Kick-off: folding heavy-lift hexacopter with a drop box

Our customer rents drones to rescue teams, farms and mountain huts that need supplies where no vehicle can go. It wants a folding, battery-driven hexacopter that carries a parcel in a box and releases it on command, either on the ground or in a low hover. Hirers change every week. They land hard, pack in a hurry and leave the machine out in rain, dust and frost. We plan 100 a year. This is a premium product: reliability comes before price, but every euro still has to earn its place.

What it must do:

- Carry 20 kg. The standard parcel is 190 mm wide, 390 mm long and 280 mm high.
- Fly for 12 minutes fully loaded and land with a fifth of the charge left.
- Run on 52 V nominal, to suit the customer's chargers, and draw 9.6 kW in loaded hover.
- Measure no more than 3.3 m across the turning rotors.
- Fold to fit a van bay of 1.2 × 1.2 m, 1.1 m high, standing on its own landing gear.
- Weigh no more than 55 kg with batteries but without cargo, so that two people can lift it.
- Meet IP43.

How it is used:

- The crew folds it, changes batteries and loads parcels without tools.
- It must be able to land with the box still open after a drop.
- The pilot needs a view ahead and a view straight down onto the drop point.
- A person beside the aircraft must be able to cut all drive power with one button, whatever the software is doing.
- The rental depot must be able to replace a broken arm or blade with hand tools.

Processes and suppliers are open. Please bring a layout, the load cases behind it and an honest list of what remains to be proved.

# The design

**1. Loads to design for**

I budget 44 kg empty, so 64 kg with cargo. Metal structure tends to grow, so I size for 70 kg at take-off. Each rotor then lifts 70 × 9.81 / 6 = 114 N in hover, at an estimated 5.5 N·m and 2400 rpm. The motor peaks at 11.4 N·m. Thrust follows torque, so peak thrust is 114.5 × 11.4 / 5.5 = 237 N. That is about 2 g, and it sets the flight loads on arms, cradle and doors.

**2. Large rotors to save power**

Six 914 mm rotors stand 1000 mm from the centre, and so 1000 mm apart. The tips pass 86 mm from each other, and the whole spans 2914 mm. A 762 mm rotor would make a smaller aircraft, but hover power rises roughly as diameter falls: 9.6 × 914 / 762 = 11.5 kW, over the limit.

Two 14-cell, 28 Ah packs hold 2 × 51.8 × 28 = 2.9 kWh. Four fifths of that at 9.6 kW gives 14.5 minutes.

**3. Arms that fold downward**

Left straight, the arms alone span 2.1 m. Loose arms would fit the van, but hirers would lose them and open six power connections every time. Arms folded sideways by 90° would still reach √(395² + 662²) = 771 mm from the centre, too far for the van bay; turned on toward the next pivot, 395 mm away, they would strike it. So they fold down. The pivot is 736 mm above the floor, which leaves the hanging tips 74 mm clear.

**4. A fold joint locked by a threaded collar**

Peak thrust bends the joint with 237 × 0.605 = 143 N·m, and I design for 210. An 8 mm hardened pin lies low, so thrust presses the faces above it together. With contact taken 24 mm above the pin, the pin carries 210 / 0.024 = 8.8 kN, or 87 MPa in double shear.

A 60 mm collar screws over the joint against a shoulder. An exposed latch would be smaller, but its play would grow with wear; the collar takes up the pin's play each time it is tightened. It needs 18 turns to free the arm. Three turns back into a groove lock the arm when folded.

The root and socket are 7075. The arm is 45 × 2 mm 6061 tube. Where it leaves the socket it sees 237 × 0.508 = 120 N·m, or 43 MPa. The 24 mm lead hole further out sees 237 × 0.156 = 37 N·m; its fatigue life, and that of the joint's lugs, has yet to be worked out.

**5. Direct drive and folding blades**

| Each rotor | Needed | Available |
|---|---|---|
| Hover torque | 5.5 N·m | 6.2 N·m continuous |
| Peak current from the bus | 95 A | 100 A fuse; so close that its blow time has to be checked at low pack voltage |
| Bearing thrust | 237 N | two 15 × 28 × 7 bearings, about 2.2 kN static each, of which one alone may take about a quarter as thrust |

A 100 rpm/V outrunner needs no gearbox. It stands on four spokes of the pod, whose flange is milled away between them, so air can enter from below. Hover takes 5.5 of the 6.2 N·m that it can give continuously, which leaves little on a hot day, so each winding has a thermistor. The speed controller reads it, and the flight controller warns the pilot by radio. Each blade turns on an 8 mm shoulder bolt. Two disc springs hold a parked blade with 0.45 N·m of friction; its weight asks for 0.18.

**6. Two short doors instead of one long one**

The door pivots are 160 mm above the ground. A single door reaching the far pivot would hang about 226 mm below its own and strike the ground on landing. Two doors hang 118 mm and clear it by 42 mm. Open at 75°, they leave about 217 mm for the 190 mm parcel.

A servo-driven hook at each end holds both doors by ball-bearing rollers. With an evenly filled parcel, each hook carries about 64 N in hover. Even with both rollers seized at a friction of 0.3, it needs 64 × 0.3 × 0.0835 = 1.6 N·m, against 3.2 at stall. Heaped along the middle, the same load puts 98 × 111 / 99 = 110 N on each hook, or 2.8 N·m; shifted to one end as well, it can stall a hook, which then needs a stronger servo. An acetal block carries the hook, so the servo only turns it.

**7. Loading without crawling underneath**

The box slides out to the rear on acetal runners after its plug and two quick-release pins are pulled. It stands on rubber feet and is filled from above. Guards over the servos leave 401 mm for the 390 mm parcel.

**8. A frame around the batteries**

Two 2.5 mm 7075 plates, 60 mm apart, clamp six arm roots. The packs drop through a hatch in the upper plate onto foam. A bar with two thumb screws holds them, and four captive thumb screws free the canopy.

**9. Power, signals and sight**

- The packs feed a solid-state main switch. The tail button opens it directly; no processor is involved.
- Epoxy-coated copper rings distribute power to six fused outlets, one keyed plug per arm.
- Two 6 mm supply leads and a signal lead run inside each arm, through rounded acetal liners in the fold, with a slack coil beyond. A barb keeps each liner in place if frost loosens its press fit.
- A fixed camera looks ahead. A gimbal in front of the cradle tilts to straight down, but it hangs 326 mm in front of the drop point, which the box hides in a low hover. A second fixed camera, on the right cradle rail, therefore looks in under the box. Its lens is 176 mm out from the middle, 60 mm ahead of it and 227 mm up. The lip of an open door, 124 mm out and 43 mm up, hides the drop point until the skids are 124 × 184 / 52 − 43 = 396 mm off the ground; from there on the view is at most 17° off the vertical.
- The flight controller sits on silicone dampers.

**10. Making 100 a year**

- Plates, walls and box panels: laser cut, and bent where needed, with no dedicated tooling.
- Joints, hubs and motor parts: turned or milled from bar. Bearing seats are cut in one chucking.
- Arms, legs and cradle: drawn tube, sawn or bent, then drilled in jigs. Bonded seats have 0.2 to 0.4 mm of room for tube tolerance.
- Motor pods: 600 a year justify an extrusion, milled afterwards.
- Canopy: ASA sheet formed over a male tool, with 3° of draft, then routed.
- Bought: motor sets, blades, bearings, packs, switch, converters, servos, cameras, radio and fasteners.

**11. Assembly and service**

1. Bolt legs, cradle and rails under the lower plate.
2. Fit posts, nose units and the insulated bus rings.
3. Build the arms on the bench, wire them, then screw them to the plate.
4. Add side walls and upper plate; fit the electronics and plug in the arms.
5. Hang the gimbal and slide in the box.
6. Fit packs, mast and canopy. Check the senses of rotation before mounting the rotors.

With the canopy off, a broken arm comes away after eight root screws, its power plug and its signal lead; one rear arm also carries the satellite mast and its lead. A blade comes off after four hub screws, two lock nuts and the clamp plate.

**12. Check against the brief**

| Target | Verdict |
|---|---|
| 20 kg cargo | To be tested; hover uses 89 % of continuous motor torque |
| Parcel 190 × 390 × 280 mm | Met: 217 mm between open doors, 401 mm between guards, 286 mm from floor to rim |
| 12 minutes with reserve | To be tested; 14.5 calculated |
| 52 V | Met: 51.8 V packs |
| 9.6 kW in hover | To be tested |
| 3.3 m spread | Met: 2.91 m |
| Folded 1.2 × 1.2 × 1.1 m | Met: about 1.05 × 0.95 × 0.96 m |
| 55 kg empty | To be weighed; 44 budgeted, but the metal structure may bring it near 50 |
| IP43 | Missed against solids: a 1 mm wire can enter the vented frame and the motors. Against water to be tested; speed controllers are varnished, converters potted and the bus insulated, but the flight controller has no coating yet |
| Tool-free folding, packs and loading | Met by hand-turned collars, thumb screws and pull pins |
| Landing with the box open | To be tested in hard landings; at rest on flat ground the doors clear by 42 mm, but a stone or soft soil can touch them; if so, the legs must grow |
| View ahead and down | Met with the skids 0.4 m or more off the ground; missed lower down, where an open door hides the drop point: the camera has to move |
| Independent stop | Missed while the rotors turn: the button cuts all drives without a processor, but it lies inside the ring of discs, out of safe reach |
| Arm and blade replacement | Met with hex keys and spanners |
| Release on the ground | To be tested; the aircraft must rise 280 mm before its skids can pass sideways over the parcel |
| Frost | To be tested: cold packs give less, and ice can hold collars and hooks |
| Reliability | Open: with one motor out, four carry 5.5 × 6 / 4 = 8.3 N·m each, over the continuous 6.2; how long they last has to be found |
| Cost | Not costed; due before release |

The stop has to be brought within reach before the first hire. No sensor reports a loose collar, and a hurried crew can miss it on the pre-flight list; continuous motor torque has little reserve on a hot day. Either could bring the machine down. The collars still need a cure; the motors have their thermistors, but the temperature at which a warning leaves time to land has to be found at full load in heat, before release. The other weak spots stay open. Eighteen turns on each of six collars is slow; a multi-start thread would need fewer, if it still holds. Each hook frees one of its two rollers a few hundredths of a second before the other, so each door hangs by one end for that moment, and the parcel has only about 5 mm at each end, so drops need trials with badly packed parcels, and a longer box if one jams. The landing gear needs a load case for hard landings, then drop tests.

The model that follows has none of these yet; all three hold up its release:

1. Stop: a hand-held radio button whose receiver opens the main switch without the flight controller; a lost link must not cut power in flight. To be worked out: a supply ahead of the main switch, a relay that stays open after the cut, and a start that waits for a live link.
2. Collars: a switch in each root that blocks only the start until the collar is home, never a motor in flight, and a catch that holds it there. To be worked out: room in the root for the switch and its lead, and a catch that holds at any angle, as wear shifts the one at which the collar comes tight.
3. IP43: a closed case for the flight controller, with sealed lead entries and a vent for the barometer. Will the buyer accept open motors with insulated windings?

design.py (build123d, millimetres) builds the pieces and their assembly, and ends with product, the parts list, where each made piece names the folder of its shop programs. Its other words: joins: how the copies of a body hold; cables: drawn only; order: each copy with the way it comes from, and how far; show: about six seconds of the product at work; carries: the load of its use; yearly: how many are made in a year; spec: the ratings, loads, sizes and flows of such a product; tools: tool points with their payload; balances: it walks, flies, swims or balances. Part 1 of 4:

FILE: design.py
import functools
import math

from build123d import *


# ---- Layout. Heights are measured from the plane of the arms; the nose points to -y.
ARM_Z = 750  # arm plane over the floor, so that the open doors hang 40 clear of it
ROTOR_R = 1000  # centre to each rotor axis
ARM_ANGLES = [60 * k for k in range(6)]
BAY_ANGLES = [a + 30 for a in ARM_ANGLES]
LOBE_ANGLES = [-30, 30, 150, 210]
CORNERS = [(1, -1), (1, 1), (-1, 1), (-1, -1)]
ROTOR_POSE = [79, 136, 39, 74, 150, 179]
SPIN = [1, -1, 1, -1, 1, -1]  # 1: anticlockwise from above
SLIP = 0.1  # on the diameter of a bonded or clamped seat
LEAD = 0.5  # lead-in chamfer
CLEAR = {2.5: 2.9, 3: 3.4, 4: 4.5, 5: 5.5, 6: 6.6}  # clearance holes
CLOSE_M4 = 4.3  # a clearance hole that also locates
PITCH = {2.5: 0.45, 3: 0.5, 4: 0.7, 5: 0.8, 6: 1, 8: 1.25}
LOW = (Align.CENTER, Align.CENTER, Align.MIN)
HIGH = (Align.CENTER, Align.CENTER, Align.MAX)

# ---- Canopy
CANOPY_T = 2.1
SKIRT_Z, DECK_Z, DRAFT = -24, 44.6, 3
CANOPY_EDGE_R, CANOPY_CORNER_R, CANOPY_BLEND = 6, 12, 3
NOSE_Y, NOSE_HALF, CHEEK = 350, 92, (152, 326)
FLANK_X, LOBE_R, LOBE_HALF, LOBE_ROOT = 296, 362, 68, 296
DOME_A, DOME_B, DOME_Z = 310, 165, -32  # half axes and centre of the dome's ellipse
SPINE_TOP, SPINE_R, SPINE_HALF, SPINE_LEAN = 147, 700, 100, 10
BROW_Y, BROW_SLOPE = 335, 55  # foot and slope of the spine's end faces
BOSS_Y, BOSS_W, BOSS_L, BOSS_Z = 222, 80, 68, 126
SCOOP_R, SCOOP_W = 238, 70
WELL_R, WELL_L, WELL_W, WELL_LIP, WELL_LEDGE = 313, 60, 96, 14, 3.5  # four open wells at the corners
NOTCH_TOP, NOTCH_R, SIDE_NOTCH_W, SLANT_NOTCH_W = 33, 28, 68, 88
EYE_W, EYE_TOP = 46, 10
INLET_X, INLET_Z, INLET_D = (45, 63), -2, 14  # two air inlets beside the pilot's camera
CANOPY_POST, CANOPY_WASHER = 8, (12, 4.3, 1)
STOP_D = 22

# ---- Centre frame
PLATE_T, PLATE_Z = 2.5, 30  # the plates' inner faces lie at +-PLATE_Z
BELLY_Z, TOP_Z = -PLATE_Z - PLATE_T, PLATE_Z + PLATE_T
UPPER_R, UPPER_HALF = 286, 26
SPACER_R, SPACER_D, SPACER_TAP = 251, 8, 12
WALL_R, WALL_L, WALL_T, TAB_W, TAB_AT = 238, 170, 2, 20, 50
PACK_W, PACK_L, PACK_H, PACK_PLAY, PAD_T, PAD_SQUEEZE = 95, 270, 120, 3, 8, 2.5  # takes packs that are 2 larger or lower
PACK_X, PACK_TOP = (PACK_W + PACK_PLAY) / 2, -PLATE_Z + PAD_T - PAD_SQUEEZE + PACK_H
HATCH_GAP, GUARD_W, GUARD_T, GUARD_TONGUE, GUARD_PITCH = 3, 12, 3, 12, 100
DIVIDER_L, DIVIDER_H = 220, 60
PACK_POST_Y, PACK_POST_D, PACK_BAR_W, PACK_BAR_T = 145, 12, 36, 3
BUS_R, BUS_W, BUS_T, BUS_BOSS, TAP_ANGLE = 178, 11, 3, 16, 10  # plus is tapped to the left of each arm, minus to the right
BUS_STANDOFF, BUS_SPACER = 15, 20
MINUS_Z = -PLATE_Z + BUS_STANDOFF
PLUS_Z = MINUS_Z + BUS_T + BUS_SPACER
FEED_AT, FEED_D, FEED_TOP, FEED_WAY = (26, 192), 12, 38, 16
COVER_SIZE, COVER_WALL, COVER_HOLES = (82, 25, 14), 1.6, [(-47, 0), (47, 0)]  # over the main switch's terminals
OUTLET_R, OUTLET_SIZE, OUTLET_HOLES, OUTLET_COLLAR = 242, (22, 102, 18), [(0, -24), (0, 24)], 13  # a fused outlet on the deck over each arm
ARM_PLUG, ARM_PLUG_NOSE, ARM_PLUG_Z = (11, 22, 18), 9, 9.5
ARM_WAY_R, SIGNAL_R, SIGNAL_ACROSS = 199, 196, 9  # where each arm's leads and plugs come up through the upper plate
SWITCH_Y, SWITCH_SIZE, SWITCH_HOLES = 222, (90, 40, 26), [(-51, 0), (51, 0)]
PLUG_X, PLUG_SIZE = 24, (28, 14, 26)
CONVERTER_AT, CONVERTER_SIZE, CONVERTER_HOLES = (160, 72), (44, 64, 20), [(-27, 0), (27, 0)]
UNIT_EAR_T, CLINCH_D = 2.5, 4.2
RADIO_AT, RADIO_SIZE, RADIO_HOLES = (-72, -294), (70, 44, 22), [(-10, 0), (10, 0)]
EYE_Y, EYE_SIZE, EYE_HOLES = -330, (38, 28, 34), [(-12, 0), (12, 0)]
GROMMET_AT, GROMMET_D = (62, -284), 30
PILOT_Y, PILOT_W, PILOT_L, PILOT_HOLES, BOARD_T = -198, 96, 76, (82, 62), 1.6
DAMPER_GRID, DAMPER_H, DAMPER_D, DAMPER_NECK = (64, 42), 12, 14, 7  # 0.2 kg on 4 x 0.7 N/mm swings at 19 Hz; the rotors shake at 40 and 80
TRAY_T, TRAY_STANDOFF, STANDOFF_D, HOOD_H, HOOD_WALL, BARO_AT, BARO_FOAM = 2, 6, 7.1, 8, 1.6, (-14, -12), 12
TRAY_Z = TOP_Z + DAMPER_H
PILOT_Z = TRAY_Z + TRAY_STANDOFF
PILOT_PITCH, SOCKET_SPREAD = 10.5, 14  # of the flight controller's sockets, along its sides and its front
ROD_D, ROD_L, ROD_GRID, WELL_FLOOR = 6, 140, (44, 110), (62, 122, 2)

# ---- Arm and fold joint; x runs out along the arm from the pivot
HINGE_R, PIVOT_Z, PIVOT_D, PIVOT_L = 395, -14, 8, 40
PIN_UNDER, BUSH_OVER = 0.03, 0.02  # an f7 pin, and the bore of a wrapped bush in its H7 seat
ROOT_RIBS, RIB_W, RIB_D, ROOT_D, ROOT_BORE, ROOT_SCREW_Y = (-171, -121), 12, 68, 45, 40, 10
ROOT_END = ROOT_RIBS[0] - RIB_W / 2
KNUCKLE_D, KNUCKLE_PLAY, WEB, LUG_R, LUG_FILLET, RELIEF_R = 54, 0.1, 15, 8, 3.2, 13.3
STOP_LEAN, STOP_L = 20, 6  # the root's stop face stands so steep that a land of 3 is left for the parked collar
FORK_W, FORK_PLAY, FORK_DEPTH, WAY_D, WAY_Z, BUSH_D, BUSH_L = 16, 0.1, 9, 15, 10, 10, 15
LINER_D, LINER_NECK, LINER_SEAT, LINER_SINK, LINER_PRESS, LINER_MOUTH = 19, 17.5, 13, 0.5, 0.08, 1.5
BARB_H, BARB_LAND, BARB_PLAY = 0.3, 0.5, 0.2  # the liner's barb snaps out behind the web
COLLAR_D, SHOULDER_X, SHOULDER_L, COLLAR_END = 60, -22, 16, 41
COLLAR_THREAD, COLLAR_PITCH, THREAD_X, COLLAR_TRAVEL = 52, 2, 29, 36  # hard anodised and greased
COLLAR_THREAD_OVER = 0.15  # the collar's thread is cut over size, as room for its coat
COLLAR_PARK, PARK_PLAY, PARK_ROOM = 6, 0.1, 0.5  # screwed back so far into a groove under the root, the collar locks the folded arm
SEAL_X, SEAL_BORE, SEAL_CORD, SEAL_GROOVE_D, SEAL_GROOVE_W = 20, 51, 1.5, 51.6, 2  # the O-ring under the collar, squeezed 20 %
SOCKET_D, SOCKET_END, SEAT_X, ARM_BOLT_X = 50, 97, 22, 81
TUBE_D, TUBE_WALL = 45, 2
TUBE_SEAT = TUBE_D + 0.4  # bonded seats take drawn tube to EN 754-7, with its ovality
FOLD = 90
MAST_ARM, MAST_X, MAST_SEAT_Z, MAST_THREAD = 2, SHOULDER_X - SHOULDER_L / 2, 29, 10
MAST_D, MAST_WALL, MAST_L, MAST_FOOT_D, MAST_FLOOR = 10, 1.5, 165, 15, 4
MAST_BORE = MAST_D + 0.2

# ---- Drive pod; x runs out along the arm from the rotor axis
POD_L, POD_TOP, POD_WALL, POD_FLANGE, POD_FLANGE_T = 86, 32, 3, 84, 4
POD_AIR, POD_SPOKE, POD_HUB = 6, 14, 31  # the motor stands on four spokes, and draws its air in between them
KEEL_W, KEEL_Z, SLIT, POD_CLAMP_X, POD_CLAMP_Z, POD_WELL = 18, -36, 2, 28, -31, 23
TUBE_L = ROTOR_R + POD_L / 2 - HINGE_R - SEAT_X
ESC_X, ESC_L, ESC_W, ESC_H, ESC_WALL, ESC_LID_T, ESC_FIN = -121, 102, 60, 20, 2, 2, 4
ESC_SCREWS, ESC_WAY_X, ESC_WAY_D, PHASE_PITCH, PHASE_Z = (74, 52), -35, 24, 9, 35.5
SUPPLY_AT, SIGNAL_AT, PHASE_X = (-4, 5), (-16, 14), 44  # where the leads enter the board's terminals
PHASE_D, LEAD_SEAL, CLOCKING_X = 4.5, (40, 11, 2), 35
SENSOR_D, SENSOR_Y = 2, 17  # the lead of the winding's thermistor, beside the phases
SADDLE_T, SADDLE_WALL, SADDLE_GAP = 10, 3, 0.5
STRAP_X, STRAP_W, STRAP_D = -194, 20, 52  # flies wound on the tube; for transport it ties both folded blades to it
LAMP_D, LAMP_FLANGE, LAMP_SPIGOT, LAMP_BORE, LAMP_PLAY, LAMP_DEPTH, LAMP_WAY = 50, 3, 13, 37, 0.6, 6, 16
LAMP_BOARD_D, LAMP_SCREW_R, LENS_D, LENS_H, LENS_SPIGOT = 34, 12.5, 42, 11, 2

# ---- Motor, 100 rpm/V outrunner with 24 teeth and 28 magnets
MOTOR_D, BASE_T, BASE_RIM, MOTOR_PCD, MOTOR_SCREW_ANGLES = 100, 6, 3, 82, (60, 120, 240, 300)
HUB_D, HUB_STEP, HUB_TOP, HUB_VENT_R, HUB_VENT_D = 58, 62, 68, 21.5, 10
BEARING_BORE, BEARING_D, BEARING_W, BEARING_SPAN = 15, 28, 7, 20  # 6902
UPPER_BEARING_Z = POD_TOP + BEARING_W + BEARING_SPAN
STATOR_D, STATOR_Z, STATOR_H, TEETH, POLES, AIR_GAP = 90, 44.5, 22, 24, 28, 0.5
YOKE_T, YOKE_Z, CAP_Z, CAP_SEAT_Z, CAP_TOP, CAP_PAD_D = 2, (41, 74.5), 70.5, 78.5, 77.5, 42
CAP_BOSS_D, SHAFT_SEAT, SHAFT_PRESS, SHAFT_HEAD, SHAFT_HEAD_H, CAP_WINDOWS = 19, 16, 0.04, 20, 3, (23, 43)

# ---- Folding rotor
ROTOR_D, BLADE_PIVOT, BLADE_ROOT_R, BLADE_ROOT_T, BLADE_BOLT, BLADE_PITCH, BLADE_FOLD = 914, 34, 13, 10, 8, 305, 90  # 36 x 12 in
CLAMP_T, CLAMP_TOP_T, CLAMP_BLOCK, CLAMP_PCD, SHIM_T = 7.8, 5, (41.6, 32), 30, 1
SHOULDER_BOLT_L, BLADE_BUSH, BOLT_WASHER = 25, 10, (12, 6.4, 1.6)  # the lock nut is tight on the bolt's shoulder, and pinches nothing
DISC_D, DISC_BORE, DISC_T, DISC_FREE, DISC_FITTED = 16, 8.2, 0.4, 0.9, 0.6  # two in series press 140 N: 0.45 N m of friction, and a blade's weight asks 0.18
BLADE_Z = CAP_SEAT_Z + CLAMP_T + SHIM_T + BLADE_ROOT_T / 2
CLAMP_TOP_Z = CAP_SEAT_Z + SHOULDER_BOLT_L - CLAMP_TOP_T
DISC_Z = BLADE_Z + BLADE_ROOT_T / 2 + SHIM_T + DISC_FITTED  # where the two disc springs meet
DISC_ROOM, DISC_POCKET = DISC_D + 0.4, DISC_Z + DISC_FITTED - CLAMP_TOP_Z
BLADE_ROWS = [(42, 36, 0.26), (70, 60, 0.16), (105, 72, 0.12), (160, 68, 0.1), (230, 58, 0.09), (310, 45, 0.09), (380, 31, 0.09), (ROTOR_D / 2 - BLADE_PIVOT, 14, 0.12)]  # from the pivot, chord, thickness over chord

# ---- Landing gear and cradle
LEG_D, LEG_WALL, LEG_LEAN, LEG_TOP, LEG_BEND_R = 25, 2, 24, (185, 230), 100
PAD_D, PAD_L, PAD_Y = 32, 80, 272
SKID_Z = PAD_D / 2 - ARM_Z
LEG_HEAD, LEG_HEAD_L, LEG_SLEEVE, LEG_SOCKET_L, LEG_SEAT, LEG_BOLT, LEG_SCREWS = 44, 22, 31, 70, 20, 48, 20
HOOP_D, HOOP_WALL, HOOP_AT, HOOP_Z, HOOP_BEND_R = 20, 1.5, (150, 195), -500, 40
LEG_BORE, HOOP_BORE = LEG_D + 0.3, HOOP_D + 0.3  # bonded seats
POST_SLEEVE, POST_SOCKET_L, POST_SEAT, POST_BOLT = 26, 46, 18, 34
CLAMP_D, CLAMP_W, EAR_W, EAR_BOLT, EAR_L = 33, 14, 20, 27, 34
CROSS_Z, CROSS_FLAT, CROSS_END, CROSS_DRAINS = -206, 24, 10, 330
STAY_Z, STAY_W, STAY_T = -284, 14, 3
WHIP_Z, STUB_Z, AERIAL_ARM, AERIAL_TAB_W, AERIAL_TAB_T = -255, -510, 22, 14, 3
LINK_AT, LINK_D, LINK_L, LINK_SADDLE = 60, 26, 56, 2
DROP_SIZE, DROP_LENS, DROP_TILT = (34, 30, 30), 20, 20  # the drop camera's height, width and depth; its lens looks in under the box

# ---- Drop box, for a parcel up to 190 wide, 390 long and 280 high. It slides out to the rear, and is loaded from above
BOX_W, BOX_L, BOX_TOP, BOX_FOOT, BOX_T, BOX_END_T, BOX_FLANGE, BEND_R = 240, 510, -330, -610, 1.2, 2, 26, 1.5
BOX_RIVET_X, BOX_RIVET_Z, BOX_WAY, BOX_WAY_D = 106, (-345, -420, -495, -565), (222, -460), 12
RAIL_Z, RAIL_H, RAIL_W, RAIL_T, RAIL_PLAY = -360, 20, 15, 2, 0.4  # a stock channel on each pair of posts
RUNNER_L, RUNNER_Y, RUNNER_SCREWS, RUNNER_GROOVE = 236, 125, (-95, 0, 95), (10.5, 3.2)
LOCK_X, LOCK_Y, LOCK_D, LOCK_L, LOCK_HOLE, LOCK_PULL, RAIL_STOP_D = 130.5, 233, 5, 26, 5.1, 30, 8
LOCK_FREE = LOCK_L - RAIL_T  # lifted so far, a pin's tip has left the runner, and it comes out of the rail
SHIELD_W, SHIELD_T, SHIELD_DEPTH, SHIELD_FACE, SHIELD_RAMP, SHIELD_FLANGE, SHIELD_SCREW_X = 90, 1.5, 52.5, 36, 35, 22, 32
FOOT_AT, FOOT_D, FOOT_H, FOOT_SEAT = (95, 228), 20, 15, 4.2  # the drawn box stands on these, clear of the doors' lips
DOOR_T, DOOR_PIVOT, DOOR_GAP, DOOR_SIDE_GAP, DOOR_OPEN, DOOR_CHEEK_TOP = 1.5, (112, -590), 2.5, 2, 75, -580
DOOR_Z = -618
DOOR_EDGE, DOOR_LIP, DOOR_LIFT, DOOR_FLOAT = 1, 14, 1, 0.5  # a shut door can be pushed DOOR_LIFT up off the hook
LATCH_Z, LATCH_D, LATCH_BACK, LATCH_FACE, LATCH_RECESS, LATCH_STEM = -528, 46, 15, 19, (14, 8), 12
LATCH_HUB, LATCH_JOURNAL, LATCH_PLAY, LATCH_BLOCK, LATCH_SWING = 20, 12, 0.08, (60, 24, 10), 35
LATCH_PIN_R, LATCH_PIN_ANGLE, LATCH_PIN_L, SHOE_R, SHOE_ANGLE, SHOE_FROM = 77, 10, 4, 92, 15, 6
ROLLER_BORE, ROLLER_D, ROLLER_W = 4, 13, 5  # a 624 bearing on each pin: under 20 kg a hook turns with about 0.5 N m
SERVO_HOLES, SERVO_SPACER, SERVO_MIDDLE = [(x, y) for x in (-34.85, 14.65) for y in (-5, 5)], 10, -10.1
SERVO_SPLINE, SPLINE_ROOT, SPLINE_TEETH, SPLINE_L, SPLINE_PLAY = 5.9, 5.3, 25, 3.3, 0.06  # the 25T spline of standard servos

# ---- Camera gimbal
GIMBAL_Y, GIMBAL_HOLES, GIMBAL_PAN_Z, BALL_Z, BALL_D = -326, (56, 24), -58, -122, 70


def sin(degrees):
    return math.sin(math.radians(degrees))


def cos(degrees):
    return math.cos(math.radians(degrees))


def tan(degrees):
    return math.tan(math.radians(degrees))


def polar(r, degrees, across=0):
    """The point r out along a ray, and so far to its left."""
    return r * cos(degrees) - across * sin(degrees), r * sin(degrees) + across * cos(degrees)


def grid(x, y):
    """The corners of a centred rectangle."""
    return [(i * x / 2, j * y / 2) for i, j in CORNERS]


def mirrored(quarter):
    """A whole outline from its corners with x and y above 0, anticlockwise."""
    return [*quarter, *[(-x, y) for x, y in quarter[::-1]], *[(-x, -y) for x, y in quarter], *[(x, -y) for x, y in quarter[::-1]]]


def chamfered(profile):
    """The corners of a lathe profile; a third figure at a corner is its chamfer."""
    out = []
    for before, corner, after in zip([profile[-1], *profile], profile, [*profile[1:], profile[0]]):
        here = Vector(corner[:2])
        ends = [here + (Vector(p[:2]) - here).normalized() * corner[2] for p in (before, after)] if len(corner) > 2 else [here]
        out += [(p.X, p.Y) for p in ends]
    return out


def turned(profile, axis=Axis.Z):
    """A profile of (radius, place along the axis), revolved about Z or X."""
    corners = chamfered(profile)
    with BuildPart() as part:
        with BuildSketch(Plane.XZ):
            with BuildLine():
                Polyline(*(corners if axis == Axis.Z else [(x, r) for r, x in corners]), close=True)
            make_face()
        revolve(axis=axis)
    return part.part


def ring_profile(outside, bore, length, edge=0.3):
    return [(bore / 2, 0), (outside / 2, 0, edge), (outside / 2, length, edge), (bore / 2, length)]


def drill_depth(size, depth):
    """How deep the tapping drill goes for a blind thread."""
    return depth + 3 * PITCH[size]


def tapped(size, depth):
    """The room of a blind tapped hole, from z = 0 down, with its drill point."""
    core, deep = (size - PITCH[size]) / 2, drill_depth(size, depth)
    return turned([(0, 0), (size / 2, 0), (size / 2, -depth), (core, -depth), (core, -deep), (0, -deep - core / tan(59))])


def facing(at, way, x_dir=None):
    """A place whose z axis points the given way."""
    return Location(Plane(at, x_dir=x_dir, z_dir=way) if x_dir else Plane(at, z_dir=way))


# ======== Canopy
FLANK_Y = (FLANK_X - polar(0, 30, -LOBE_HALF)[0]) * tan(30) + polar(0, 30, -LOBE_HALF)[1]
CANOPY_PLAN = [(FLANK_X, FLANK_Y), polar(LOBE_R, 30, -LOBE_HALF), polar(LOBE_R, 30, LOBE_HALF), polar(LOBE_ROOT, 30, LOBE_HALF), CHEEK, (NOSE_HALF, NOSE_Y)]


def canopy_notches():
    """Each opening in the skirt: a plane on the skirt's foot line that faces out, width, top and corner radius."""
    a, b = Vector(*CANOPY_PLAN[3]), Vector(*CHEEK)
    way = (b - a).normalized()
    slant = a + way * ((a.X * tan(60) - a.Y) / (way.Y - way.X * tan(60)))  # where an arm crosses that wall
    return [*[(Plane((s * FLANK_X, 0, 0), (0, s, 0), (s, 0, 0)), SIDE_NOTCH_W, NOTCH_TOP, NOTCH_R) for s in (1, -1)],
            *[(Plane((i * slant.X, j * slant.Y, 0), (j * way.X, i * way.Y, 0), (i * way.Y, -j * way.X, 0)), SLANT_NOTCH_W, NOTCH_TOP, NOTCH_R) for i, j in CORNERS],
            (Plane((0, -NOSE_Y, 0), (1, 0, 0), (0, -1, 0)), EYE_W, EYE_TOP, 8)]


def drafted(width, length, radius, z0, z1, lean, under=0):
    """A block with round corners that narrows by lean degrees from z0 to z1; under rounds its lower edge."""
    with BuildPart() as block:
        with BuildSketch(Plane.XY.offset(z0)):
            RectangleRounded(width, length, radius)
        extrude(amount=abs(z1 - z0), dir=(0, 0, math.copysign(1, z1 - z0)), taper=lean)
        if under:
            fillet(block.faces().sort_by(Axis.Z)[0].edges(), under)
    return block.part


@functools.cache
def canopy_body(inset, foot):
    """The canopy as a solid down to z = foot: its outside, or with inset the face that lies on the forming tool."""
    deck_z, edge, blend, sunk = DECK_Z - inset, CANOPY_EDGE_R - inset, CANOPY_BLEND + inset, DECK_Z - 8
    well = drafted(WELL_L + 2 * inset, WELL_W + 2 * inset, 10 + inset, DECK_Z, DECK_Z - WELL_LIP - inset, DRAFT, blend)
    with BuildPart() as deck:
        with BuildSketch(Plane.XY.offset(foot)) as plan:
            Polygon(*mirrored(CANOPY_PLAN), align=None)
            fillet(plan.vertices(), CANOPY_CORNER_R)
            if grow := (SKIRT_Z - foot) * tan(DRAFT) - inset:
                offset(amount=grow)
        extrude(amount=deck_z - foot, taper=DRAFT)
        with Locations(*[Rot(0, 0, a) * Pos(WELL_R, 0) for a in LOBE_ANGLES]):
            add(well, mode=Mode.SUBTRACT)
        fillet(deck.faces().sort_by(Axis.Z)[-1].edges(), edge)
    scoop = drafted(100 + 2 * inset, SCOOP_W + 2 * inset, 10 + inset, deck_z - 0.5, deck_z + 50, -6, blend + 1)
    with BuildPart() as dome:
        with BuildSketch(Plane.XZ):
            with Locations((0, DOME_Z)):
                Ellipse(DOME_A - inset, DOME_B - inset)
            with Locations((0, sunk)):
                Rectangle(DOME_A, DOME_B, align=Align.MIN, mode=Mode.INTERSECT)
        revolve(axis=Axis.Z)
        with Locations(*[Rot(0, 0, a) * Pos(SCOOP_R + 50, 0) for a in LOBE_ANGLES]):
            add(scoop, mode=Mode.SUBTRACT)  # finger scoops behind the wells
        fillet([e for e in dome.edges().filter_by(GeomType.BSPLINE) if e.center().Z > sunk + 1], edge - 1)
    with BuildPart() as spine:
        for plane, half, slope, mode in ((Plane.YZ, BROW_Y, BROW_SLOPE, Mode.ADD), (Plane.XZ, SPINE_HALF, 90 - SPINE_LEAN, Mode.INTERSECT)):
            with BuildSketch(plane):
                with Locations((0, sunk)):
                    Trapezoid(2 * (half + (DECK_Z - sunk) / tan(slope) - inset / math.sin(math.radians(slope))), 150, slope, align=(Align.CENTER, Align.MIN))
            extrude(amount=400, both=True, mode=mode)
        with Locations((0, 0, SPINE_TOP - SPINE_R)):
            Sphere(SPINE_R - inset, rotation=(0, 90, 0), mode=Mode.INTERSECT)
        fillet([e for e in spine.edges() if e.center().Z > sunk + 1], edge)
    with BuildPart() as boss:
        with Locations((0, BOSS_Y)):
            add(drafted(BOSS_W - 2 * inset, BOSS_L - 2 * inset, 14 - inset, BOSS_Z - 36, BOSS_Z - inset, 10))
        fillet(boss.faces().sort_by(Axis.Z)[-1].edges(), edge - 1)
    with BuildPart() as whole:
        add(spine.part)
        for rise in (boss.part, dome.part):
            before = whole.part
            add(rise)
            fillet([e for e in new_edges(before, rise, combined=whole.part) if e.center().Z > sunk + 1], blend)
        add(deck.part)
    return whole.part


def notch_outline(plane, width, top, radius):
    with BuildSketch(plane) as notch:
        with Locations((0, top)):
            RectangleRounded(width, 150, radius, align=(Align.CENTER, Align.MAX))
    return notch.sketch


def canopy_holes():
    """Place, height and diameter of the drilled holes: screws and stop button."""
    return [*[(polar(SPACER_R, a), DECK_Z, CLEAR[4]) for a in LOBE_ANGLES], ((0, BOSS_Y), BOSS_Z, STOP_D + 0.5)]


INLETS = [(x, (INLET_Z - SKIRT_Z) * tan(DRAFT) - NOSE_Y, INLET_Z) for x in INLET_X]


def well_openings():
    less = 2 * (WELL_LIP * tan(DRAFT) + WELL_LEDGE)
    with BuildSketch(Plane.XY.offset(DECK_Z - WELL_LIP + 1)) as openings:
        with Locations(*[Rot(0, 0, a) * Pos(WELL_R, 0) for a in LOBE_ANGLES]):
            RectangleRounded(WELL_L - less, WELL_W - less, 8)
    return openings.sketch


def make_canopy():
    outside, inside = canopy_body(0, SKIRT_Z), canopy_body(CANOPY_T, SKIRT_Z - 6)
    notches = [notch_outline(*notch) for notch in canopy_notches()]
    wells = well_openings()
    with BuildPart() as trims:
        extrude(wells, amount=-6)
        for notch in notches:
            extrude(notch, amount=12, both=True)
        for at, z, d in canopy_holes():
            with Locations((*at, z)):
                Cylinder(d / 2, 10)
        with Locations(*INLETS):
            Cylinder(INLET_D / 2, 10, rotation=(90, 0, 0))
    with BuildPart() as canopy:
        add(outside)
        add(inside, mode=Mode.SUBTRACT)
        add(trims.part, mode=Mode.SUBTRACT)
    return canopy.part


ROOT_SCREWS = [polar(HINGE_R + x, a, s * ROOT_SCREW_Y) for a in ARM_ANGLES for x in ROOT_RIBS for s in (-1, 1)]
SPACERS = [polar(SPACER_R, a) for a in BAY_ANGLES]
BUS_POSTS = [polar(BUS_R, a) for a in LOBE_ANGLES]
RODS = [polar(WELL_R + x, a, y) for a in LOBE_ANGLES for x, y in grid(*ROD_GRID)]
LEG_SCREW_AT = [(i * LEG_TOP[0] + x, j * LEG_TOP[1] + y) for i, j in CORNERS for x, y in (polar(LEG_SCREWS / 2, 45 + a, LEG_SCREWS / 2) for a in range(0, 360, 90))]
POSTS = [(i * HOOP_AT[0], j * HOOP_AT[1]) for i, j in CORNERS]
PACK_POSTS = [(0, -PACK_POST_Y), (0, PACK_POST_Y)]
GIMBAL_SCREWS = [(x, GIMBAL_Y + y) for x, y in grid(*GIMBAL_HOLES)]
NOSE_SCREWS = [*[(RADIO_AT[0] + x, RADIO_AT[1] + y) for x, y in RADIO_HOLES], *[(x, EYE_Y + y) for x, y in EYE_HOLES]]
DAMPERS = [(x, PILOT_Y + y) for x, y in grid(*DAMPER_GRID)]
BOARD_SCREWS = [(x, PILOT_Y + y) for x, y in grid(*PILOT_HOLES)]
COVER_Y = SWITCH_Y - (SWITCH_SIZE[1] + COVER_SIZE[1]) / 2
UNIT_SCREWS = [*[(x, SWITCH_Y + y) for x, y in SWITCH_HOLES], *[(s * CONVERTER_AT[0] + x, CONVERTER_AT[1] + y) for s in (1, -1) for x, y in CONVERTER_HOLES], *[(x, COVER_Y + y) for x, y in COVER_HOLES]]
ARM_WAYS = [polar(ARM_WAY_R, a) for a in ARM_ANGLES]
OUTLET_TAIL = OUTLET_R * tan(TAP_ANGLE)  # the tails from the bus come up so far to each side of the arm
TAIL_WAYS = [polar(OUTLET_R, a, s * OUTLET_TAIL) for a in ARM_ANGLES for s in (-1, 1)]
OUTLET_SCREWS = [polar(OUTLET_R + x, a, y) for a in ARM_ANGLES for x, y in OUTLET_HOLES]
FEEDS = [(s * FEED_AT[0], FEED_AT[1]) for s in (1, -1)]
WALL_SLOTS = [Rot(0, 0, a) * Pos(WALL_R, s * TAB_AT) for a in BAY_ANGLES for s in (-1, 1)]


def make_lower_plate():
    lobe, half = LOBE_R - 2, LOBE_HALF - 2
    plan = [(FLANK_X - 2, FLANK_Y + 1), polar(lobe, 30, -half), polar(lobe, 30, half), polar(LOBE_ROOT + 16, 30, half), (CHEEK[0] - 1, CHEEK[1] - 2), (NOSE_HALF, NOSE_Y - 2)]
    with BuildPart() as plate:
        with BuildSketch() as face:
            Polygon(*mirrored(plan), align=None)
            fillet(face.vertices(), CANOPY_CORNER_R)
            with Locations(*[Rot(0, 0, a) * Pos(WELL_R, 0) for a in LOBE_ANGLES]):
                RectangleRounded(WELL_L - 4, WELL_W - 4, 8, mode=Mode.SUBTRACT)
            with GridLocations(2 * PACK_X, 86, 2, 3):  # windows under the battery pads
                RectangleRounded(66, 66, 10, mode=Mode.SUBTRACT)
            with Locations((-60, 300), (60, 300)):  # the tail's air outlets
                RectangleRounded(100, 56, 12, mode=Mode.SUBTRACT)
            with Locations(*WALL_SLOTS):
                Rectangle(WALL_T + 0.3, TAB_W + 0.3, mode=Mode.SUBTRACT)
            for d, places in ((CLEAR[3], RODS + NOSE_SCREWS), (CLEAR[4], SPACERS + BUS_POSTS + LEG_SCREW_AT + GIMBAL_SCREWS), (CLEAR[5], ROOT_SCREWS + PACK_POSTS), (CLEAR[6], POSTS), (GROMMET_D, [GROMMET_AT])):
                with Locations(*places):
                    Circle(d / 2, mode=Mode.SUBTRACT)
        extrude(amount=PLATE_T)
    return plate.part


def make_upper_plate():
    with BuildPart() as plate:
        with BuildSketch() as face:
            Polygon(*[polar(UPPER_R, a, s * UPPER_HALF) for a in ARM_ANGLES for s in (-1, 1)], align=None)
            fillet(face.vertices(), 10)
            RectangleRounded(2 * (PACK_X + HATCH_GAP) + PACK_W, PACK_L + 2 * HATCH_GAP, 7, mode=Mode.SUBTRACT)  # the hatch for both packs
            SlotCenterToCenter(2 * PACK_POST_Y, PACK_POST_D + 2, rotation=90, mode=Mode.SUBTRACT)
            with Locations(*WALL_SLOTS):
                Rectangle(WALL_T + 0.3, TAB_W + 0.3, mode=Mode.SUBTRACT)
            with Locations((0, PILOT_Y)):
                RectangleRounded(40, 56, 10, mode=Mode.SUBTRACT)
            with Locations(*[(s * CONVERTER_AT[0], -CONVERTER_AT[1]) for s in (1, -1)]):
                RectangleRounded(64, 76, 14, mode=Mode.SUBTRACT)
            for d, places in ((CLEAR[3], OUTLET_SCREWS), (CLINCH_D, UNIT_SCREWS), (CLEAR[4], SPACERS), (CLEAR[5], ROOT_SCREWS), (DAMPER_NECK, DAMPERS),
                              (OUTLET_COLLAR + 0.5, TAIL_WAYS), (FEED_WAY, FEEDS), (GROMMET_D, ARM_WAYS)):
                with Locations(*places):
                    Circle(d / 2, mode=Mode.SUBTRACT)
        extrude(amount=PLATE_T)
    return plate.part


def make_side_wall():
    with BuildPart() as wall:
        with BuildSketch():
            Rectangle(WALL_L, 2 * PLATE_Z - 0.2)
            with Locations((-TAB_AT, 0), (TAB_AT, 0)):
                Rectangle(TAB_W, 2 * TOP_Z - 0.6)
            with GridLocations(50, 14, 3, 3):
                SlotOverall(40, 7, mode=Mode.SUBTRACT)  # cooling slots
        extrude(amount=WALL_T)
    return wall.part


def post(d, length, size, depth):
    """A round post, tapped at both ends."""
    hole = tapped(size, depth)
    with BuildPart() as part:
        add(turned(ring_profile(d, 0, length)))
        with Locations(Pos(0, 0, length), Rot(180, 0, 0)):
            add(hole, mode=Mode.SUBTRACT)
    return part.part


# diameter, length, thread and its depth
FRAME_SPACER = (SPACER_D, 2 * PLATE_Z, 4, SPACER_TAP)
PACK_POST = (PACK_POST_D, PACK_TOP + PLATE_Z, 5, 14)
WELL_ROD = (ROD_D, ROD_L, 3, 9)
PLUS_PILLAR = (FEED_D, FEED_TOP - PLUS_Z - BUS_T, 5, 8)
MINUS_PILLAR = (FEED_D, FEED_TOP - MINUS_Z - BUS_T, 5, 8)


def make_frame_spacer():
    return post(*FRAME_SPACER)


def make_battery_post():
    return post(*PACK_POST)


def make_well_rod():
    return post(*WELL_ROD)


def make_plus_pillar():
    return post(*PLUS_PILLAR)


def make_minus_pillar():
    return post(*MINUS_PILLAR)


def make_well_floor():
    with BuildPart() as floor:
        with BuildSketch():
            RectangleRounded(*WELL_FLOOR[:2], 8)
            with GridLocations(0, 46, 1, 2):
                RectangleRounded(38, 36, 6, mode=Mode.SUBTRACT)
            with Locations(*grid(*ROD_GRID)):
                Circle(CLEAR[3] / 2, mode=Mode.SUBTRACT)
        extrude(amount=WELL_FLOOR[2])
    return floor.part


def make_battery_pad():
    with BuildPart() as pad:
        with BuildSketch():
            RectangleRounded(PACK_W, PACK_L, 6)
        extrude(amount=PAD_T)
    return pad.part


def make_pack_divider():  # stands between the two pads, and keeps the packs from chafing on each other
    with BuildPart() as divider:
        with BuildSketch() as outline:
            Rectangle(DIVIDER_L, DIVIDER_H, align=(Align.CENTER, Align.MIN))
            fillet(outline.vertices().group_by(Axis.Y)[-1], 20)
        extrude(amount=PACK_PLAY)
    return divider.part


def make_hatch_guard():  # keeps a pack off the hatch's edge; five tongues overhang that edge and bend to centre the pack
    with BuildPart() as guard:
        with BuildSketch():
            RectangleRounded(PACK_W + 2 * GUARD_W, PACK_L + 2 * GUARD_W, 6 + GUARD_W)
            RectangleRounded(PACK_W + PACK_PLAY, PACK_L + PACK_PLAY, 6, mode=Mode.SUBTRACT)
            with Locations(*[(PACK_W / 2 + 3, k * GUARD_PITCH) for k in (-1, 0, 1)]):
                SlotOverall(GUARD_TONGUE, 6, rotation=90)
            with Locations(*[(PACK_W / 4, s * (PACK_L / 2 + 3)) for s in (-1, 1)]):
                SlotOverall(GUARD_TONGUE, 6)
            Rectangle(PACK_W, 2 * PACK_L, align=(Align.MAX, Align.CENTER), mode=Mode.SUBTRACT)
        extrude(amount=GUARD_T)
    return guard.part


def make_battery_bar():
    with BuildPart() as bar:
        with BuildSketch():
            RectangleRounded(PACK_BAR_W, 2 * PACK_POST_Y + 24, 12)
            with GridLocations(0, 88, 1, 3):
                SlotOverall(72, 14, rotation=90, mode=Mode.SUBTRACT)
            with Locations(*PACK_POSTS):
                Circle(CLEAR[5] / 2, mode=Mode.SUBTRACT)
        extrude(amount=PACK_BAR_T)
    return bar.part


BUS_TAPS = [polar(BUS_R, a + TAP_ANGLE) for a in ARM_ANGLES]


def make_bus_ring():  # epoxy coated but for its contact faces; the minus ring is the same piece turned over
    with BuildPart() as ring:
        with BuildSketch():
            Circle(BUS_R + BUS_W / 2)
            Circle(BUS_R - BUS_W / 2, mode=Mode.SUBTRACT)
            with Locations(*BUS_TAPS, *BUS_POSTS):
                Circle(BUS_BOSS / 2)
            with Locations((FEED_AT[0], FEED_AT[1] - 7)):
                SlotCenterToCenter(14, BUS_BOSS + 2, rotation=90)
            for d, places in ((CLEAR[4], BUS_POSTS), (CLEAR[5], [*BUS_TAPS, FEED_AT])):
                with Locations(*places):
                    Circle(d / 2, mode=Mode.SUBTRACT)
        extrude(amount=BUS_T)
    return ring.part


def make_flight_controller():
    with BuildPart() as board:
        with BuildSketch():
            RectangleRounded(PILOT_W, PILOT_L, 4)
            with Locations(*grid(*PILOT_HOLES)):
                Circle(4.3 / 2, mode=Mode.SUBTRACT)
        extrude(amount=BOARD_T)
    return board.part


def make_pilot_tray():  # its mass tunes the dampers
    with BuildPart() as tray:
        with BuildSketch():
            RectangleRounded(PILOT_W, PILOT_L, 4)
            for d, holes in ((STANDOFF_D, PILOT_HOLES), (DAMPER_NECK, DAMPER_GRID)):
                with Locations(*grid(*holes)):
                    Circle(d / 2, mode=Mode.SUBTRACT)
        extrude(amount=TRAY_T)
    return tray.part


def make_pilot_hood():  # keeps draught and light off the sensors
    with BuildPart() as hood:
        with BuildSketch():
            RectangleRounded(PILOT_W, PILOT_L, 4)
        extrude(amount=HOOD_H + HOOD_WALL)
        with BuildSketch():
            RectangleRounded(PILOT_W - 2 * HOOD_WALL, PILOT_L - 2 * HOOD_WALL, 4 - HOOD_WALL)
            Rectangle(PILOT_W + 2, 5 * PILOT_PITCH)  # windows for the sockets
            Rectangle(3 * SOCKET_SPREAD + 4, PILOT_L, align=(Align.CENTER, Align.MAX))
            with Locations(*grid(PILOT_W, PILOT_L)):
                RectangleRounded(PILOT_W - PILOT_HOLES[0] + 9, PILOT_L - PILOT_HOLES[1] + 9, 4, mode=Mode.SUBTRACT)  # bosses
        extrude(amount=HOOD_H, mode=Mode.SUBTRACT)
        with Locations(*grid(*PILOT_HOLES)):
            Hole(CLEAR[4] / 2)
    return hood.part


def make_barometer_foam():  # open cells
    with BuildPart() as foam:
        with BuildSketch():
            RectangleRounded(BARO_FOAM, BARO_FOAM, 2)
        extrude(amount=HOOD_H)
    return foam.part


def make_terminal_cover():
    width, depth, high = COVER_SIZE
    with BuildPart() as cover:
        Box(width, depth, high, align=LOW)
        fillet(cover.edges().filter_by(Axis.Z).group_by(Axis.Y)[0], 3)
        with BuildSketch():
            SlotCenterToCenter(2 * COVER_HOLES[1][0], 9)
            with Locations(*COVER_HOLES):
                Circle(CLEAR[3] / 2, mode=Mode.SUBTRACT)
        extrude(amount=UNIT_EAR_T)
        with Locations((0, COVER_WALL, 0)):
            Box(width - 2 * COVER_WALL, depth, high - COVER_WALL, align=LOW, mode=Mode.SUBTRACT)  # open toward the switch
    return cover.part


# ======== Arm and fold joint
KNUCKLE_R = (KNUCKLE_D - KNUCKLE_PLAY) / 2
ROOT_PROFILE = [(ROOT_BORE / 2, ROOT_END, 1), (RIB_D / 2, ROOT_END, LEAD), (RIB_D / 2, ROOT_RIBS[0] + RIB_W / 2), (ROOT_D / 2, ROOT_RIBS[0] + RIB_W / 2),
                (ROOT_D / 2, ROOT_RIBS[1] - RIB_W / 2), (RIB_D / 2, ROOT_RIBS[1] - RIB_W / 2), (RIB_D / 2, ROOT_RIBS[1] + RIB_W / 2), (ROOT_D / 2 + 1, ROOT_RIBS[1] + RIB_W / 2),
                (ROOT_D / 2 + 1, SHOULDER_X - SHOULDER_L), (COLLAR_D / 2, SHOULDER_X - SHOULDER_L), (COLLAR_D / 2, SHOULDER_X, LEAD), (KNUCKLE_R, SHOULDER_X),
                (KNUCKLE_R, LUG_R + 0.5), (0, LUG_R + 0.5), (0, -WEB), (ROOT_BORE / 2, -WEB)]
SOCKET_PROFILE = [(0, -LUG_R - 0.5), (KNUCKLE_R, -LUG_R - 0.5), (KNUCKLE_R, SEAL_X - SEAL_GROOVE_W / 2), (SEAL_GROOVE_D / 2, SEAL_X - SEAL_GROOVE_W / 2),
                  (SEAL_GROOVE_D / 2, SEAL_X + SEAL_GROOVE_W / 2), (KNUCKLE_R, SEAL_X + SEAL_GROOVE_W / 2), (KNUCKLE_R, THREAD_X - 5, LEAD), (SOCKET_D / 2 - 0.4, THREAD_X - 5), (SOCKET_D / 2 - 0.4, THREAD_X), (COLLAR_THREAD / 2, THREAD_X),
                  (COLLAR_THREAD / 2, COLLAR_END + COLLAR_TRAVEL - 1, 1.2), (SOCKET_D / 2 - 0.4, COLLAR_END + COLLAR_TRAVEL - 1), (SOCKET_D / 2 - 0.4, SOCKET_END, LEAD),
                  (TUBE_SEAT / 2, SOCKET_END, LEAD), (TUBE_SEAT / 2, SEAT_X), (ROOT_BORE / 2, SEAT_X), (ROOT_BORE / 2, WEB), (0, WEB)]
SOCKET_R = SOCKET_D / 2 - 0.4  # under the root of the collar's thread
COLLAR_PROFILE = [(KNUCKLE_D / 2, SHOULDER_X, LEAD), (COLLAR_D / 2, SHOULDER_X, LEAD), (COLLAR_D / 2, COLLAR_END, 1.5), (COLLAR_THREAD / 2, COLLAR_END), (COLLAR_THREAD / 2, THREAD_X), (KNUCKLE_D / 2, THREAD_X)]
COLLAR_GRIP = [4 + 6 * k for k in range(5)]  # grip grooves, 3 wide


def knuckle_waste(side):
    """What is milled from the side of a hinge half whose body lies toward side * x: it leaves the lug and the stop face."""
    knee = (LUG_R + STOP_L * cos(STOP_LEAN), -LUG_R - STOP_L * sin(STOP_LEAN))
    stop = [knee, (knee[0] + knee[1] + 24, -24)] if side > 0 else [(LUG_R + (24 - LUG_R) * tan(STOP_LEAN), -24)]
    with BuildSketch(Plane.XZ) as waste:
        with Locations((0, PIVOT_Z)):
            Polygon(*[(side * x, z) for x, z in [(0, 50), (0, -LUG_R), (LUG_R, -LUG_R), *stop, (-16, -24), (-16, 50)]][::-side], align=None)
            Circle(LUG_R, mode=Mode.SUBTRACT)
        corners = [Vector(side * x, PIVOT_Z + z) for x, z in ((0, LUG_R), (LUG_R, -LUG_R), *stop[:-1])]
        fillet([v for v in waste.vertices() if min((Vector(v) - c).length for c in corners) < 0.01], LUG_FILLET)
    return waste.sketch


PARK_Z = PIVOT_Z - (SHOULDER_X + COLLAR_TRAVEL - COLLAR_PARK)


def park_groove():
    """Under the root, the ring that takes the collar's rim when the arm hangs down."""
    with BuildSketch(Plane.XY.offset(PARK_Z)) as groove:
        with Locations((-PIVOT_Z, 0)):
            Circle(COLLAR_D / 2 + PARK_ROOM)
            Circle(KNUCKLE_D / 2 - PARK_PLAY, mode=Mode.SUBTRACT)
        Rectangle(COLLAR_D, 40, align=(Align.MAX, Align.CENTER), mode=Mode.INTERSECT)
    return groove.sketch


def make_arm_root():
    waste, groove = knuckle_waste(-1), park_groove()
    with BuildPart() as root:
        add(turned(ROOT_PROFILE, Axis.X))
        with Locations(*[(ROOT_END / 2, 0, s * (PLATE_Z + 5)) for s in (1, -1)]):
            Box(-ROOT_END + 2, RIB_D, 10, mode=Mode.SUBTRACT)  # flats for the plates
        with BuildSketch():
            with Locations(*[(x, s * ROOT_SCREW_Y) for x in ROOT_RIBS for s in (1, -1)]):
                Circle(5 / 2)  # M5
        extrude(amount=PLATE_Z, both=True, mode=Mode.SUBTRACT)
        extrude(waste, amount=KNUCKLE_D, both=True, mode=Mode.SUBTRACT)
        with BuildSketch(Plane.YZ.offset(-FORK_DEPTH)):
            with Locations((0, WAY_Z - 25)):
                SlotCenterToCenter(50, FORK_W, rotation=90)
        extrude(amount=20, mode=Mode.SUBTRACT)
        with Locations(facing((0, 0, WAY_Z), (1, 0, 0))):
            CounterBoreHole(LINER_NECK / 2, LINER_D / 2, LINER_SEAT, WEB)  # cable way
        extrude(groove, amount=-10, mode=Mode.SUBTRACT)
        with Locations((MAST_X, 0, MAST_SEAT_Z)):
            Box(SHOULDER_L + 2, COLLAR_D, 5, align=LOW, mode=Mode.SUBTRACT)
            Hole(MAST_THREAD / 2, MAST_SEAT_Z / 2)  # M10 x 1 for the mast or a plug
        with BuildSketch(Plane.XZ):
            with Locations((0, PIVOT_Z)):
                Circle(PIVOT_D / 2)  # H7: the pin slips in, and leaves the lugs unstressed
        extrude(amount=KNUCKLE_D, both=True, mode=Mode.SUBTRACT)
    return root.part


def socket_relief():
    """The room beside the tongue for the fork's lugs."""
    with BuildSketch(Plane.XZ) as relief:
        with Locations((0, PIVOT_Z)):
            Circle(RELIEF_R)
    return relief.sketch


def make_arm_socket():
    waste, relief, tongue = knuckle_waste(1), socket_relief(), (FORK_W - FORK_PLAY) / 2
    with BuildPart() as socket:
        add(turned(SOCKET_PROFILE, Axis.X))
        extrude(waste, amount=KNUCKLE_D, both=True, mode=Mode.SUBTRACT)
        for s in (1, -1):
            extrude(Pos(0, s * tongue) * relief, amount=KNUCKLE_D, dir=(0, s, 0), mode=Mode.SUBTRACT)
        with Locations(facing((0, 0, WAY_Z), (-1, 0, 0))):
            CounterBoreHole(LINER_NECK / 2, LINER_D / 2, LINER_SEAT, WEB)  # cable way
        with BuildSketch(Plane.XZ):
            with Locations((0, PIVOT_Z)):
                Circle(BUSH_D / 2)
            with Locations((ARM_BOLT_X, 0)):
                Circle(CLEAR[4] / 2)
        extrude(amount=KNUCKLE_D, both=True, mode=Mode.SUBTRACT)
    return socket.part


LINER_END, BARB_Z = LINER_SINK - WEB - 2, LINER_SINK - WEB - BARB_PLAY
LINER_NECK_R, BARB_R = (LINER_NECK - 0.2) / 2, LINER_NECK / 2 + BARB_H
LINER_PROFILE = [(WAY_D / 2, LINER_END, LEAD), (LINER_NECK_R, LINER_END), (BARB_R, BARB_Z - BARB_LAND), (BARB_R, BARB_Z), (LINER_NECK_R, BARB_Z), (LINER_NECK_R, LINER_SINK - LINER_SEAT),
                 ((LINER_D + LINER_PRESS) / 2, LINER_SINK - LINER_SEAT, 0.3), ((LINER_D + LINER_PRESS) / 2, 0), (WAY_D / 2, 0)]


def make_way_liner():  # one in each half of the fold joint, so that the leads slide on no metal
    with BuildPart() as liner:
        add(turned(LINER_PROFILE))
        fillet(liner.edges().group_by(Axis.Z)[-1].sort_by(SortBy.RADIUS)[0], LINER_MOUTH)
    return liner.part


def make_lock_collar():
    with BuildPart() as collar:
        add(turned(COLLAR_PROFILE, Axis.X))
        with BuildSketch(Plane.XZ):
            with Locations(*[(x, COLLAR_D / 2) for x in COLLAR_GRIP]):
                Rectangle(3, 1.6)
        revolve(axis=Axis.X, mode=Mode.SUBTRACT)
    return collar.part


TUBE_ROTOR_X = TUBE_L - POD_L / 2
TUBE_BOLT_X, TUBE_WAY_X = ARM_BOLT_X - SEAT_X, TUBE_ROTOR_X + ESC_X + ESC_WAY_X


def make_arm_tube():
    with BuildPart() as tube:
        with BuildSketch(Plane.YZ):
            Circle(TUBE_D / 2)
            Circle(TUBE_D / 2 - TUBE_WALL, mode=Mode.SUBTRACT)
        extrude(amount=TUBE_L)
        with Locations((TUBE_BOLT_X, 0, 0)):
            Cylinder(CLEAR[4] / 2, TUBE_D + 2, rotation=(90, 0, 0), mode=Mode.SUBTRACT)
        with Locations((TUBE_WAY_X, 0, 0)):
            Cylinder(ESC_WAY_D / 2, TUBE_D, align=LOW, mode=Mode.SUBTRACT)  # leads to the controller
        with Locations(Pos(TUBE_ROTOR_X + CLOCKING_X, 0, 0) * Rot(-90, 0, 0)):
            Cylinder(CLOSE_M4 / 2, TUBE_D, align=LOW, mode=Mode.SUBTRACT)  # clocks the pod
    return tube.part


MAST_FOOT = [(2.5, -10, LEAD), (MAST_THREAD / 2, -10, 0.7), (MAST_THREAD / 2, -2), (4.2, -2), (4.2, 0), (MAST_FOOT_D / 2, 0), (MAST_FOOT_D / 2, 24, 1),
             (MAST_BORE / 2, 24, 0.3), (MAST_BORE / 2, MAST_FLOOR), (2.5, MAST_FLOOR)]


def make_mast_foot():
    return turned(MAST_FOOT)


def make_mast():
    with BuildPart() as mast:
        with BuildSketch():
            Circle(MAST_D / 2)
            Circle(MAST_D / 2 - MAST_WALL, mode=Mode.SUBTRACT)
        extrude(amount=MAST_L)
    return mast.part


# ======== Drive pod
POD_R = TUBE_D / 2 + POD_WALL

MOTOR_SCREWS = [polar(MOTOR_PCD / 2, a) for a in MOTOR_SCREW_ANGLES]


def pod_section():
    under = POD_TOP - POD_FLANGE_T
    with BuildSketch() as void:
        Polygon((POD_WALL, 0), (POD_R - POD_WALL, 0), (POD_R - POD_WALL, under), (POD_WALL, under), align=None)
        Circle(POD_R, mode=Mode.SUBTRACT)
        fillet(void.vertices().sort_by(Axis.Y)[0], 1.5)
        fillet(void.vertices().sort_by_distance((POD_R, POD_TOP))[0], 2)
        with Locations((0, POD_TOP)):
            Rectangle(20, 20, mode=Mode.SUBTRACT)
    with BuildSketch() as section:
        Circle(POD_R)
        Rectangle(2 * POD_R, POD_TOP, align=(Align.CENTER, Align.MIN))
        Rectangle(KEEL_W, -KEEL_Z, align=(Align.CENTER, Align.MAX))
        with Locations((0, POD_TOP)):
            Rectangle(POD_FLANGE, POD_FLANGE_T, align=(Align.CENTER, Align.MAX))
        fillet([v for v in section.vertices() if abs(v.X) < POD_R + 1 and (v.Y < -1 or abs(v.Y - under) < 0.01)], 2)
        add([void.sketch, mirror(void.sketch, Plane.YZ, mode=Mode.PRIVATE)], mode=Mode.SUBTRACT)
        Circle((TUBE_D + SLIP) / 2, mode=Mode.SUBTRACT)
    return section.sketch


def motor_seat():
    """Four spokes to the motor's screws, and a hub that backs its lower bearing."""
    with BuildSketch() as seat:
        for angle in MOTOR_SCREW_ANGLES[:2]:
            SlotCenterToCenter(MOTOR_PCD, POD_SPOKE, rotation=angle)
        fillet([v for v in seat.vertices() if abs(v.X) < 0.01], 3.2)
        Circle(POD_HUB / 2)
        fillet([v for v in seat.vertices() if abs(Vector(v).length - POD_HUB / 2) < 0.01 and abs(v.Y) > 1], 3.2)
    return seat.sketch


def make_motor_pod():
    section, seat = Plane.YZ * pod_section(), motor_seat()
    with BuildPart() as pod:
        extrude(section, amount=POD_L / 2, both=True)
        Box(POD_L, SLIT, -KEEL_Z, align=HIGH, mode=Mode.SUBTRACT)
        with BuildSketch(Plane.XY.offset(POD_TOP)):
            Rectangle(POD_L, POD_FLANGE)
            add(seat, mode=Mode.SUBTRACT)
            with Locations(*MOTOR_SCREWS):
                Circle(CLEAR[4] / 2)
        extrude(amount=-POD_AIR, mode=Mode.SUBTRACT)
        with Locations((0, 0, POD_TOP)):
            Hole(POD_WELL / 2, 6)  # room for the shaft's end screw
        with Locations(*[facing((s * POD_CLAMP_X, 0, POD_CLAMP_Z), (0, 1, 0)) for s in (1, -1)]):
            Cylinder(CLEAR[4] / 2, KEEL_W, align=LOW, mode=Mode.SUBTRACT)
            Cylinder(4 / 2, KEEL_W, align=HIGH, mode=Mode.SUBTRACT)  # M4
        with Locations(facing((CLOCKING_X, 0, 0), (0, 1, 0))):
            Cylinder(CLOSE_M4 / 2, POD_R + 1, align=LOW, mode=Mode.SUBTRACT)
    return pod.part


def esc_room():
    x, y = ESC_SCREWS[0] / 2 - 4, ESC_SCREWS[1] / 2 - 3.6  # the walls thicken round the screws
    with BuildSketch() as room:
        Polygon(*mirrored([(ESC_L / 2 - ESC_WALL, y), (x, y), (x - 6, ESC_W / 2 - ESC_WALL)]), align=None)
        fillet(room.vertices(), 4.5)
    return room.sketch


ESC_PHASES = [(k * PHASE_PITCH, PHASE_Z - TUBE_D / 2) for k in (-1, 0, 1)]


def make_controller_case():
    room = Pos(0, 0, ESC_WALL) * esc_room()
    with BuildPart() as case:
        with BuildSketch():
            RectangleRounded(ESC_L, ESC_W, 5)
            with Locations(*grid(*ESC_SCREWS)):
                Circle(CLEAR[3] / 2, mode=Mode.SUBTRACT)
            with Locations((ESC_WAY_X, 0)):
                Circle(ESC_WAY_D / 2, mode=Mode.SUBTRACT)
        extrude(amount=ESC_H)
        extrude(room, amount=ESC_H, mode=Mode.SUBTRACT)
        with Locations(*[facing((ESC_L / 2, y, z), (1, 0, 0)) for y, z in ESC_PHASES]):
            Hole(2.5, ESC_WALL + 1)
        with Locations(facing((ESC_L / 2, SENSOR_Y, ESC_PHASES[0][1]), (1, 0, 0))):
            Hole(SENSOR_D / 2 + 0.25, ESC_WALL + 1)
    return case.part


def make_lead_seal():  # grips the motor's leads where they leave the case
    with BuildPart() as seal:
        with BuildSketch():
            RectangleRounded(*LEAD_SEAL[:2], 4)
            with Locations(*[(y, 0) for y, _ in ESC_PHASES]):
                Circle(PHASE_D / 2, mode=Mode.SUBTRACT)
            with Locations((SENSOR_Y, 0)):
                Circle(SENSOR_D / 2, mode=Mode.SUBTRACT)
        extrude(amount=LEAD_SEAL[2])
    return seal.part


ESC_FINS = [7 * k - 17.5 for k in range(6)]


def make_controller_lid():
    with BuildPart() as lid:
        with BuildSketch():
            RectangleRounded(ESC_L, ESC_W, 5)
            with Locations(*grid(*ESC_SCREWS)):
                Circle(CLEAR[3] / 2, mode=Mode.SUBTRACT)
        extrude(amount=ESC_LID_T)
        with BuildSketch(Plane.XY.offset(ESC_LID_T)):
            with Locations(*[(0, y) for y in ESC_FINS]):
                Rectangle(ESC_L, 1.6)
        extrude(amount=ESC_FIN)
    return lid.part


SADDLE_TOP, SADDLE_TAP = TUBE_D / 2 - SADDLE_GAP, 10


def make_controller_saddle():
    hole, r = tapped(3, SADDLE_TAP), (TUBE_D + SLIP) / 2
    with BuildPart() as saddle:
        with BuildSketch():
            Circle(r + SADDLE_WALL)
            Polygon((-r - SADDLE_WALL, 0), (r + SADDLE_WALL, 0), (ESC_W / 2, 8), (ESC_W / 2, SADDLE_TOP), (-ESC_W / 2, SADDLE_TOP), (-ESC_W / 2, 8), align=None)
            Circle(r, mode=Mode.SUBTRACT)
            Rectangle(2 * r, TUBE_D, align=(Align.CENTER, Align.MIN), mode=Mode.SUBTRACT)
        extrude(amount=SADDLE_T / 2, both=True)
        with Locations(*[facing((s * ESC_SCREWS[1] / 2, SADDLE_TOP, 0), (0, 1, 0)) for s in (1, -1)]):
            add(hole, mode=Mode.SUBTRACT)
    return saddle.part


LAMP_FLOOR = LAMP_FLANGE - LAMP_DEPTH
LAMP_SPIGOT_R = (TUBE_D - 2 * TUBE_WALL - LAMP_PLAY) / 2
LAMP_PROFILE = [(LAMP_WAY / 2, -LAMP_SPIGOT), (LAMP_SPIGOT_R, -LAMP_SPIGOT, 1), (LAMP_SPIGOT_R, 0), (LAMP_D / 2, 0), (LAMP_D / 2, LAMP_FLANGE, 1), (LAMP_BORE / 2, LAMP_FLANGE, 0.3), (LAMP_BORE / 2, LAMP_FLOOR), (LAMP_WAY / 2, LAMP_FLOOR)]
LAMP_SCREWS = [(s * LAMP_SCREW_R, 0) for s in (1, -1)]


def make_lamp_holder():
    with BuildPart() as holder:
        add(turned(LAMP_PROFILE))
        with Locations(*LAMP_SCREWS):
            Hole(2.5 / 2)  # M2.5
        with Locations(facing((0, 0, CLOCKING_X - POD_L / 2), (0, 1, 0))):
            Cylinder(4 / 2, LAMP_D, align=LOW, mode=Mode.SUBTRACT)  # M4
    return holder.part


def make_lamp_board():
    with BuildPart() as board:
        with BuildSketch():
            Circle(LAMP_BOARD_D / 2)
            with Locations(*LAMP_SCREWS):
                Circle(2.7 / 2, mode=Mode.SUBTRACT)
        extrude(amount=BOARD_T)
    return board.part


LENS_RIM = 3
LENS_R = ((LENS_D / 2) ** 2 + (LENS_H - LENS_RIM) ** 2) / (2 * (LENS_H - LENS_RIM))


def make_lamp_lens():
    spigot = (LAMP_BORE - SLIP) / 2
    with BuildPart() as lens:
        with BuildSketch(Plane.XZ):
            with BuildLine():
                Polyline((0, LENS_H), (0, -LENS_SPIGOT), (spigot, -LENS_SPIGOT), (spigot, 0), (LENS_D / 2, 0), (LENS_D / 2, LENS_RIM))
                RadiusArc((LENS_D / 2, LENS_RIM), (0, LENS_H), -LENS_R)
            make_face()
        revolve(axis=Axis.Z)
    return lens.part


# ======== Motor; heights are over the arm's axis
BEARING_TOP = UPPER_BEARING_Z + BEARING_W
BASE_PROFILE = [(BEARING_D / 2, POD_TOP, LEAD), (MOTOR_D / 2, POD_TOP, LEAD), (MOTOR_D / 2, POD_TOP + BASE_T + 1, LEAD), (HUB_STEP / 2, POD_TOP + BASE_T + 1), (HUB_STEP / 2, STATOR_Z), (HUB_D / 2, STATOR_Z),
                (HUB_D / 2, HUB_TOP, LEAD), (BEARING_D / 2 - 1.5, HUB_TOP), (BEARING_D / 2 - 1.5, BEARING_TOP), (BEARING_D / 2, BEARING_TOP)]
HUB_VENTS = [polar(HUB_VENT_R, a + half) for a in (-32, 0, 32, 90) for half in (0, 180)]  # between the pod's spokes
PHASE_GAP = 26
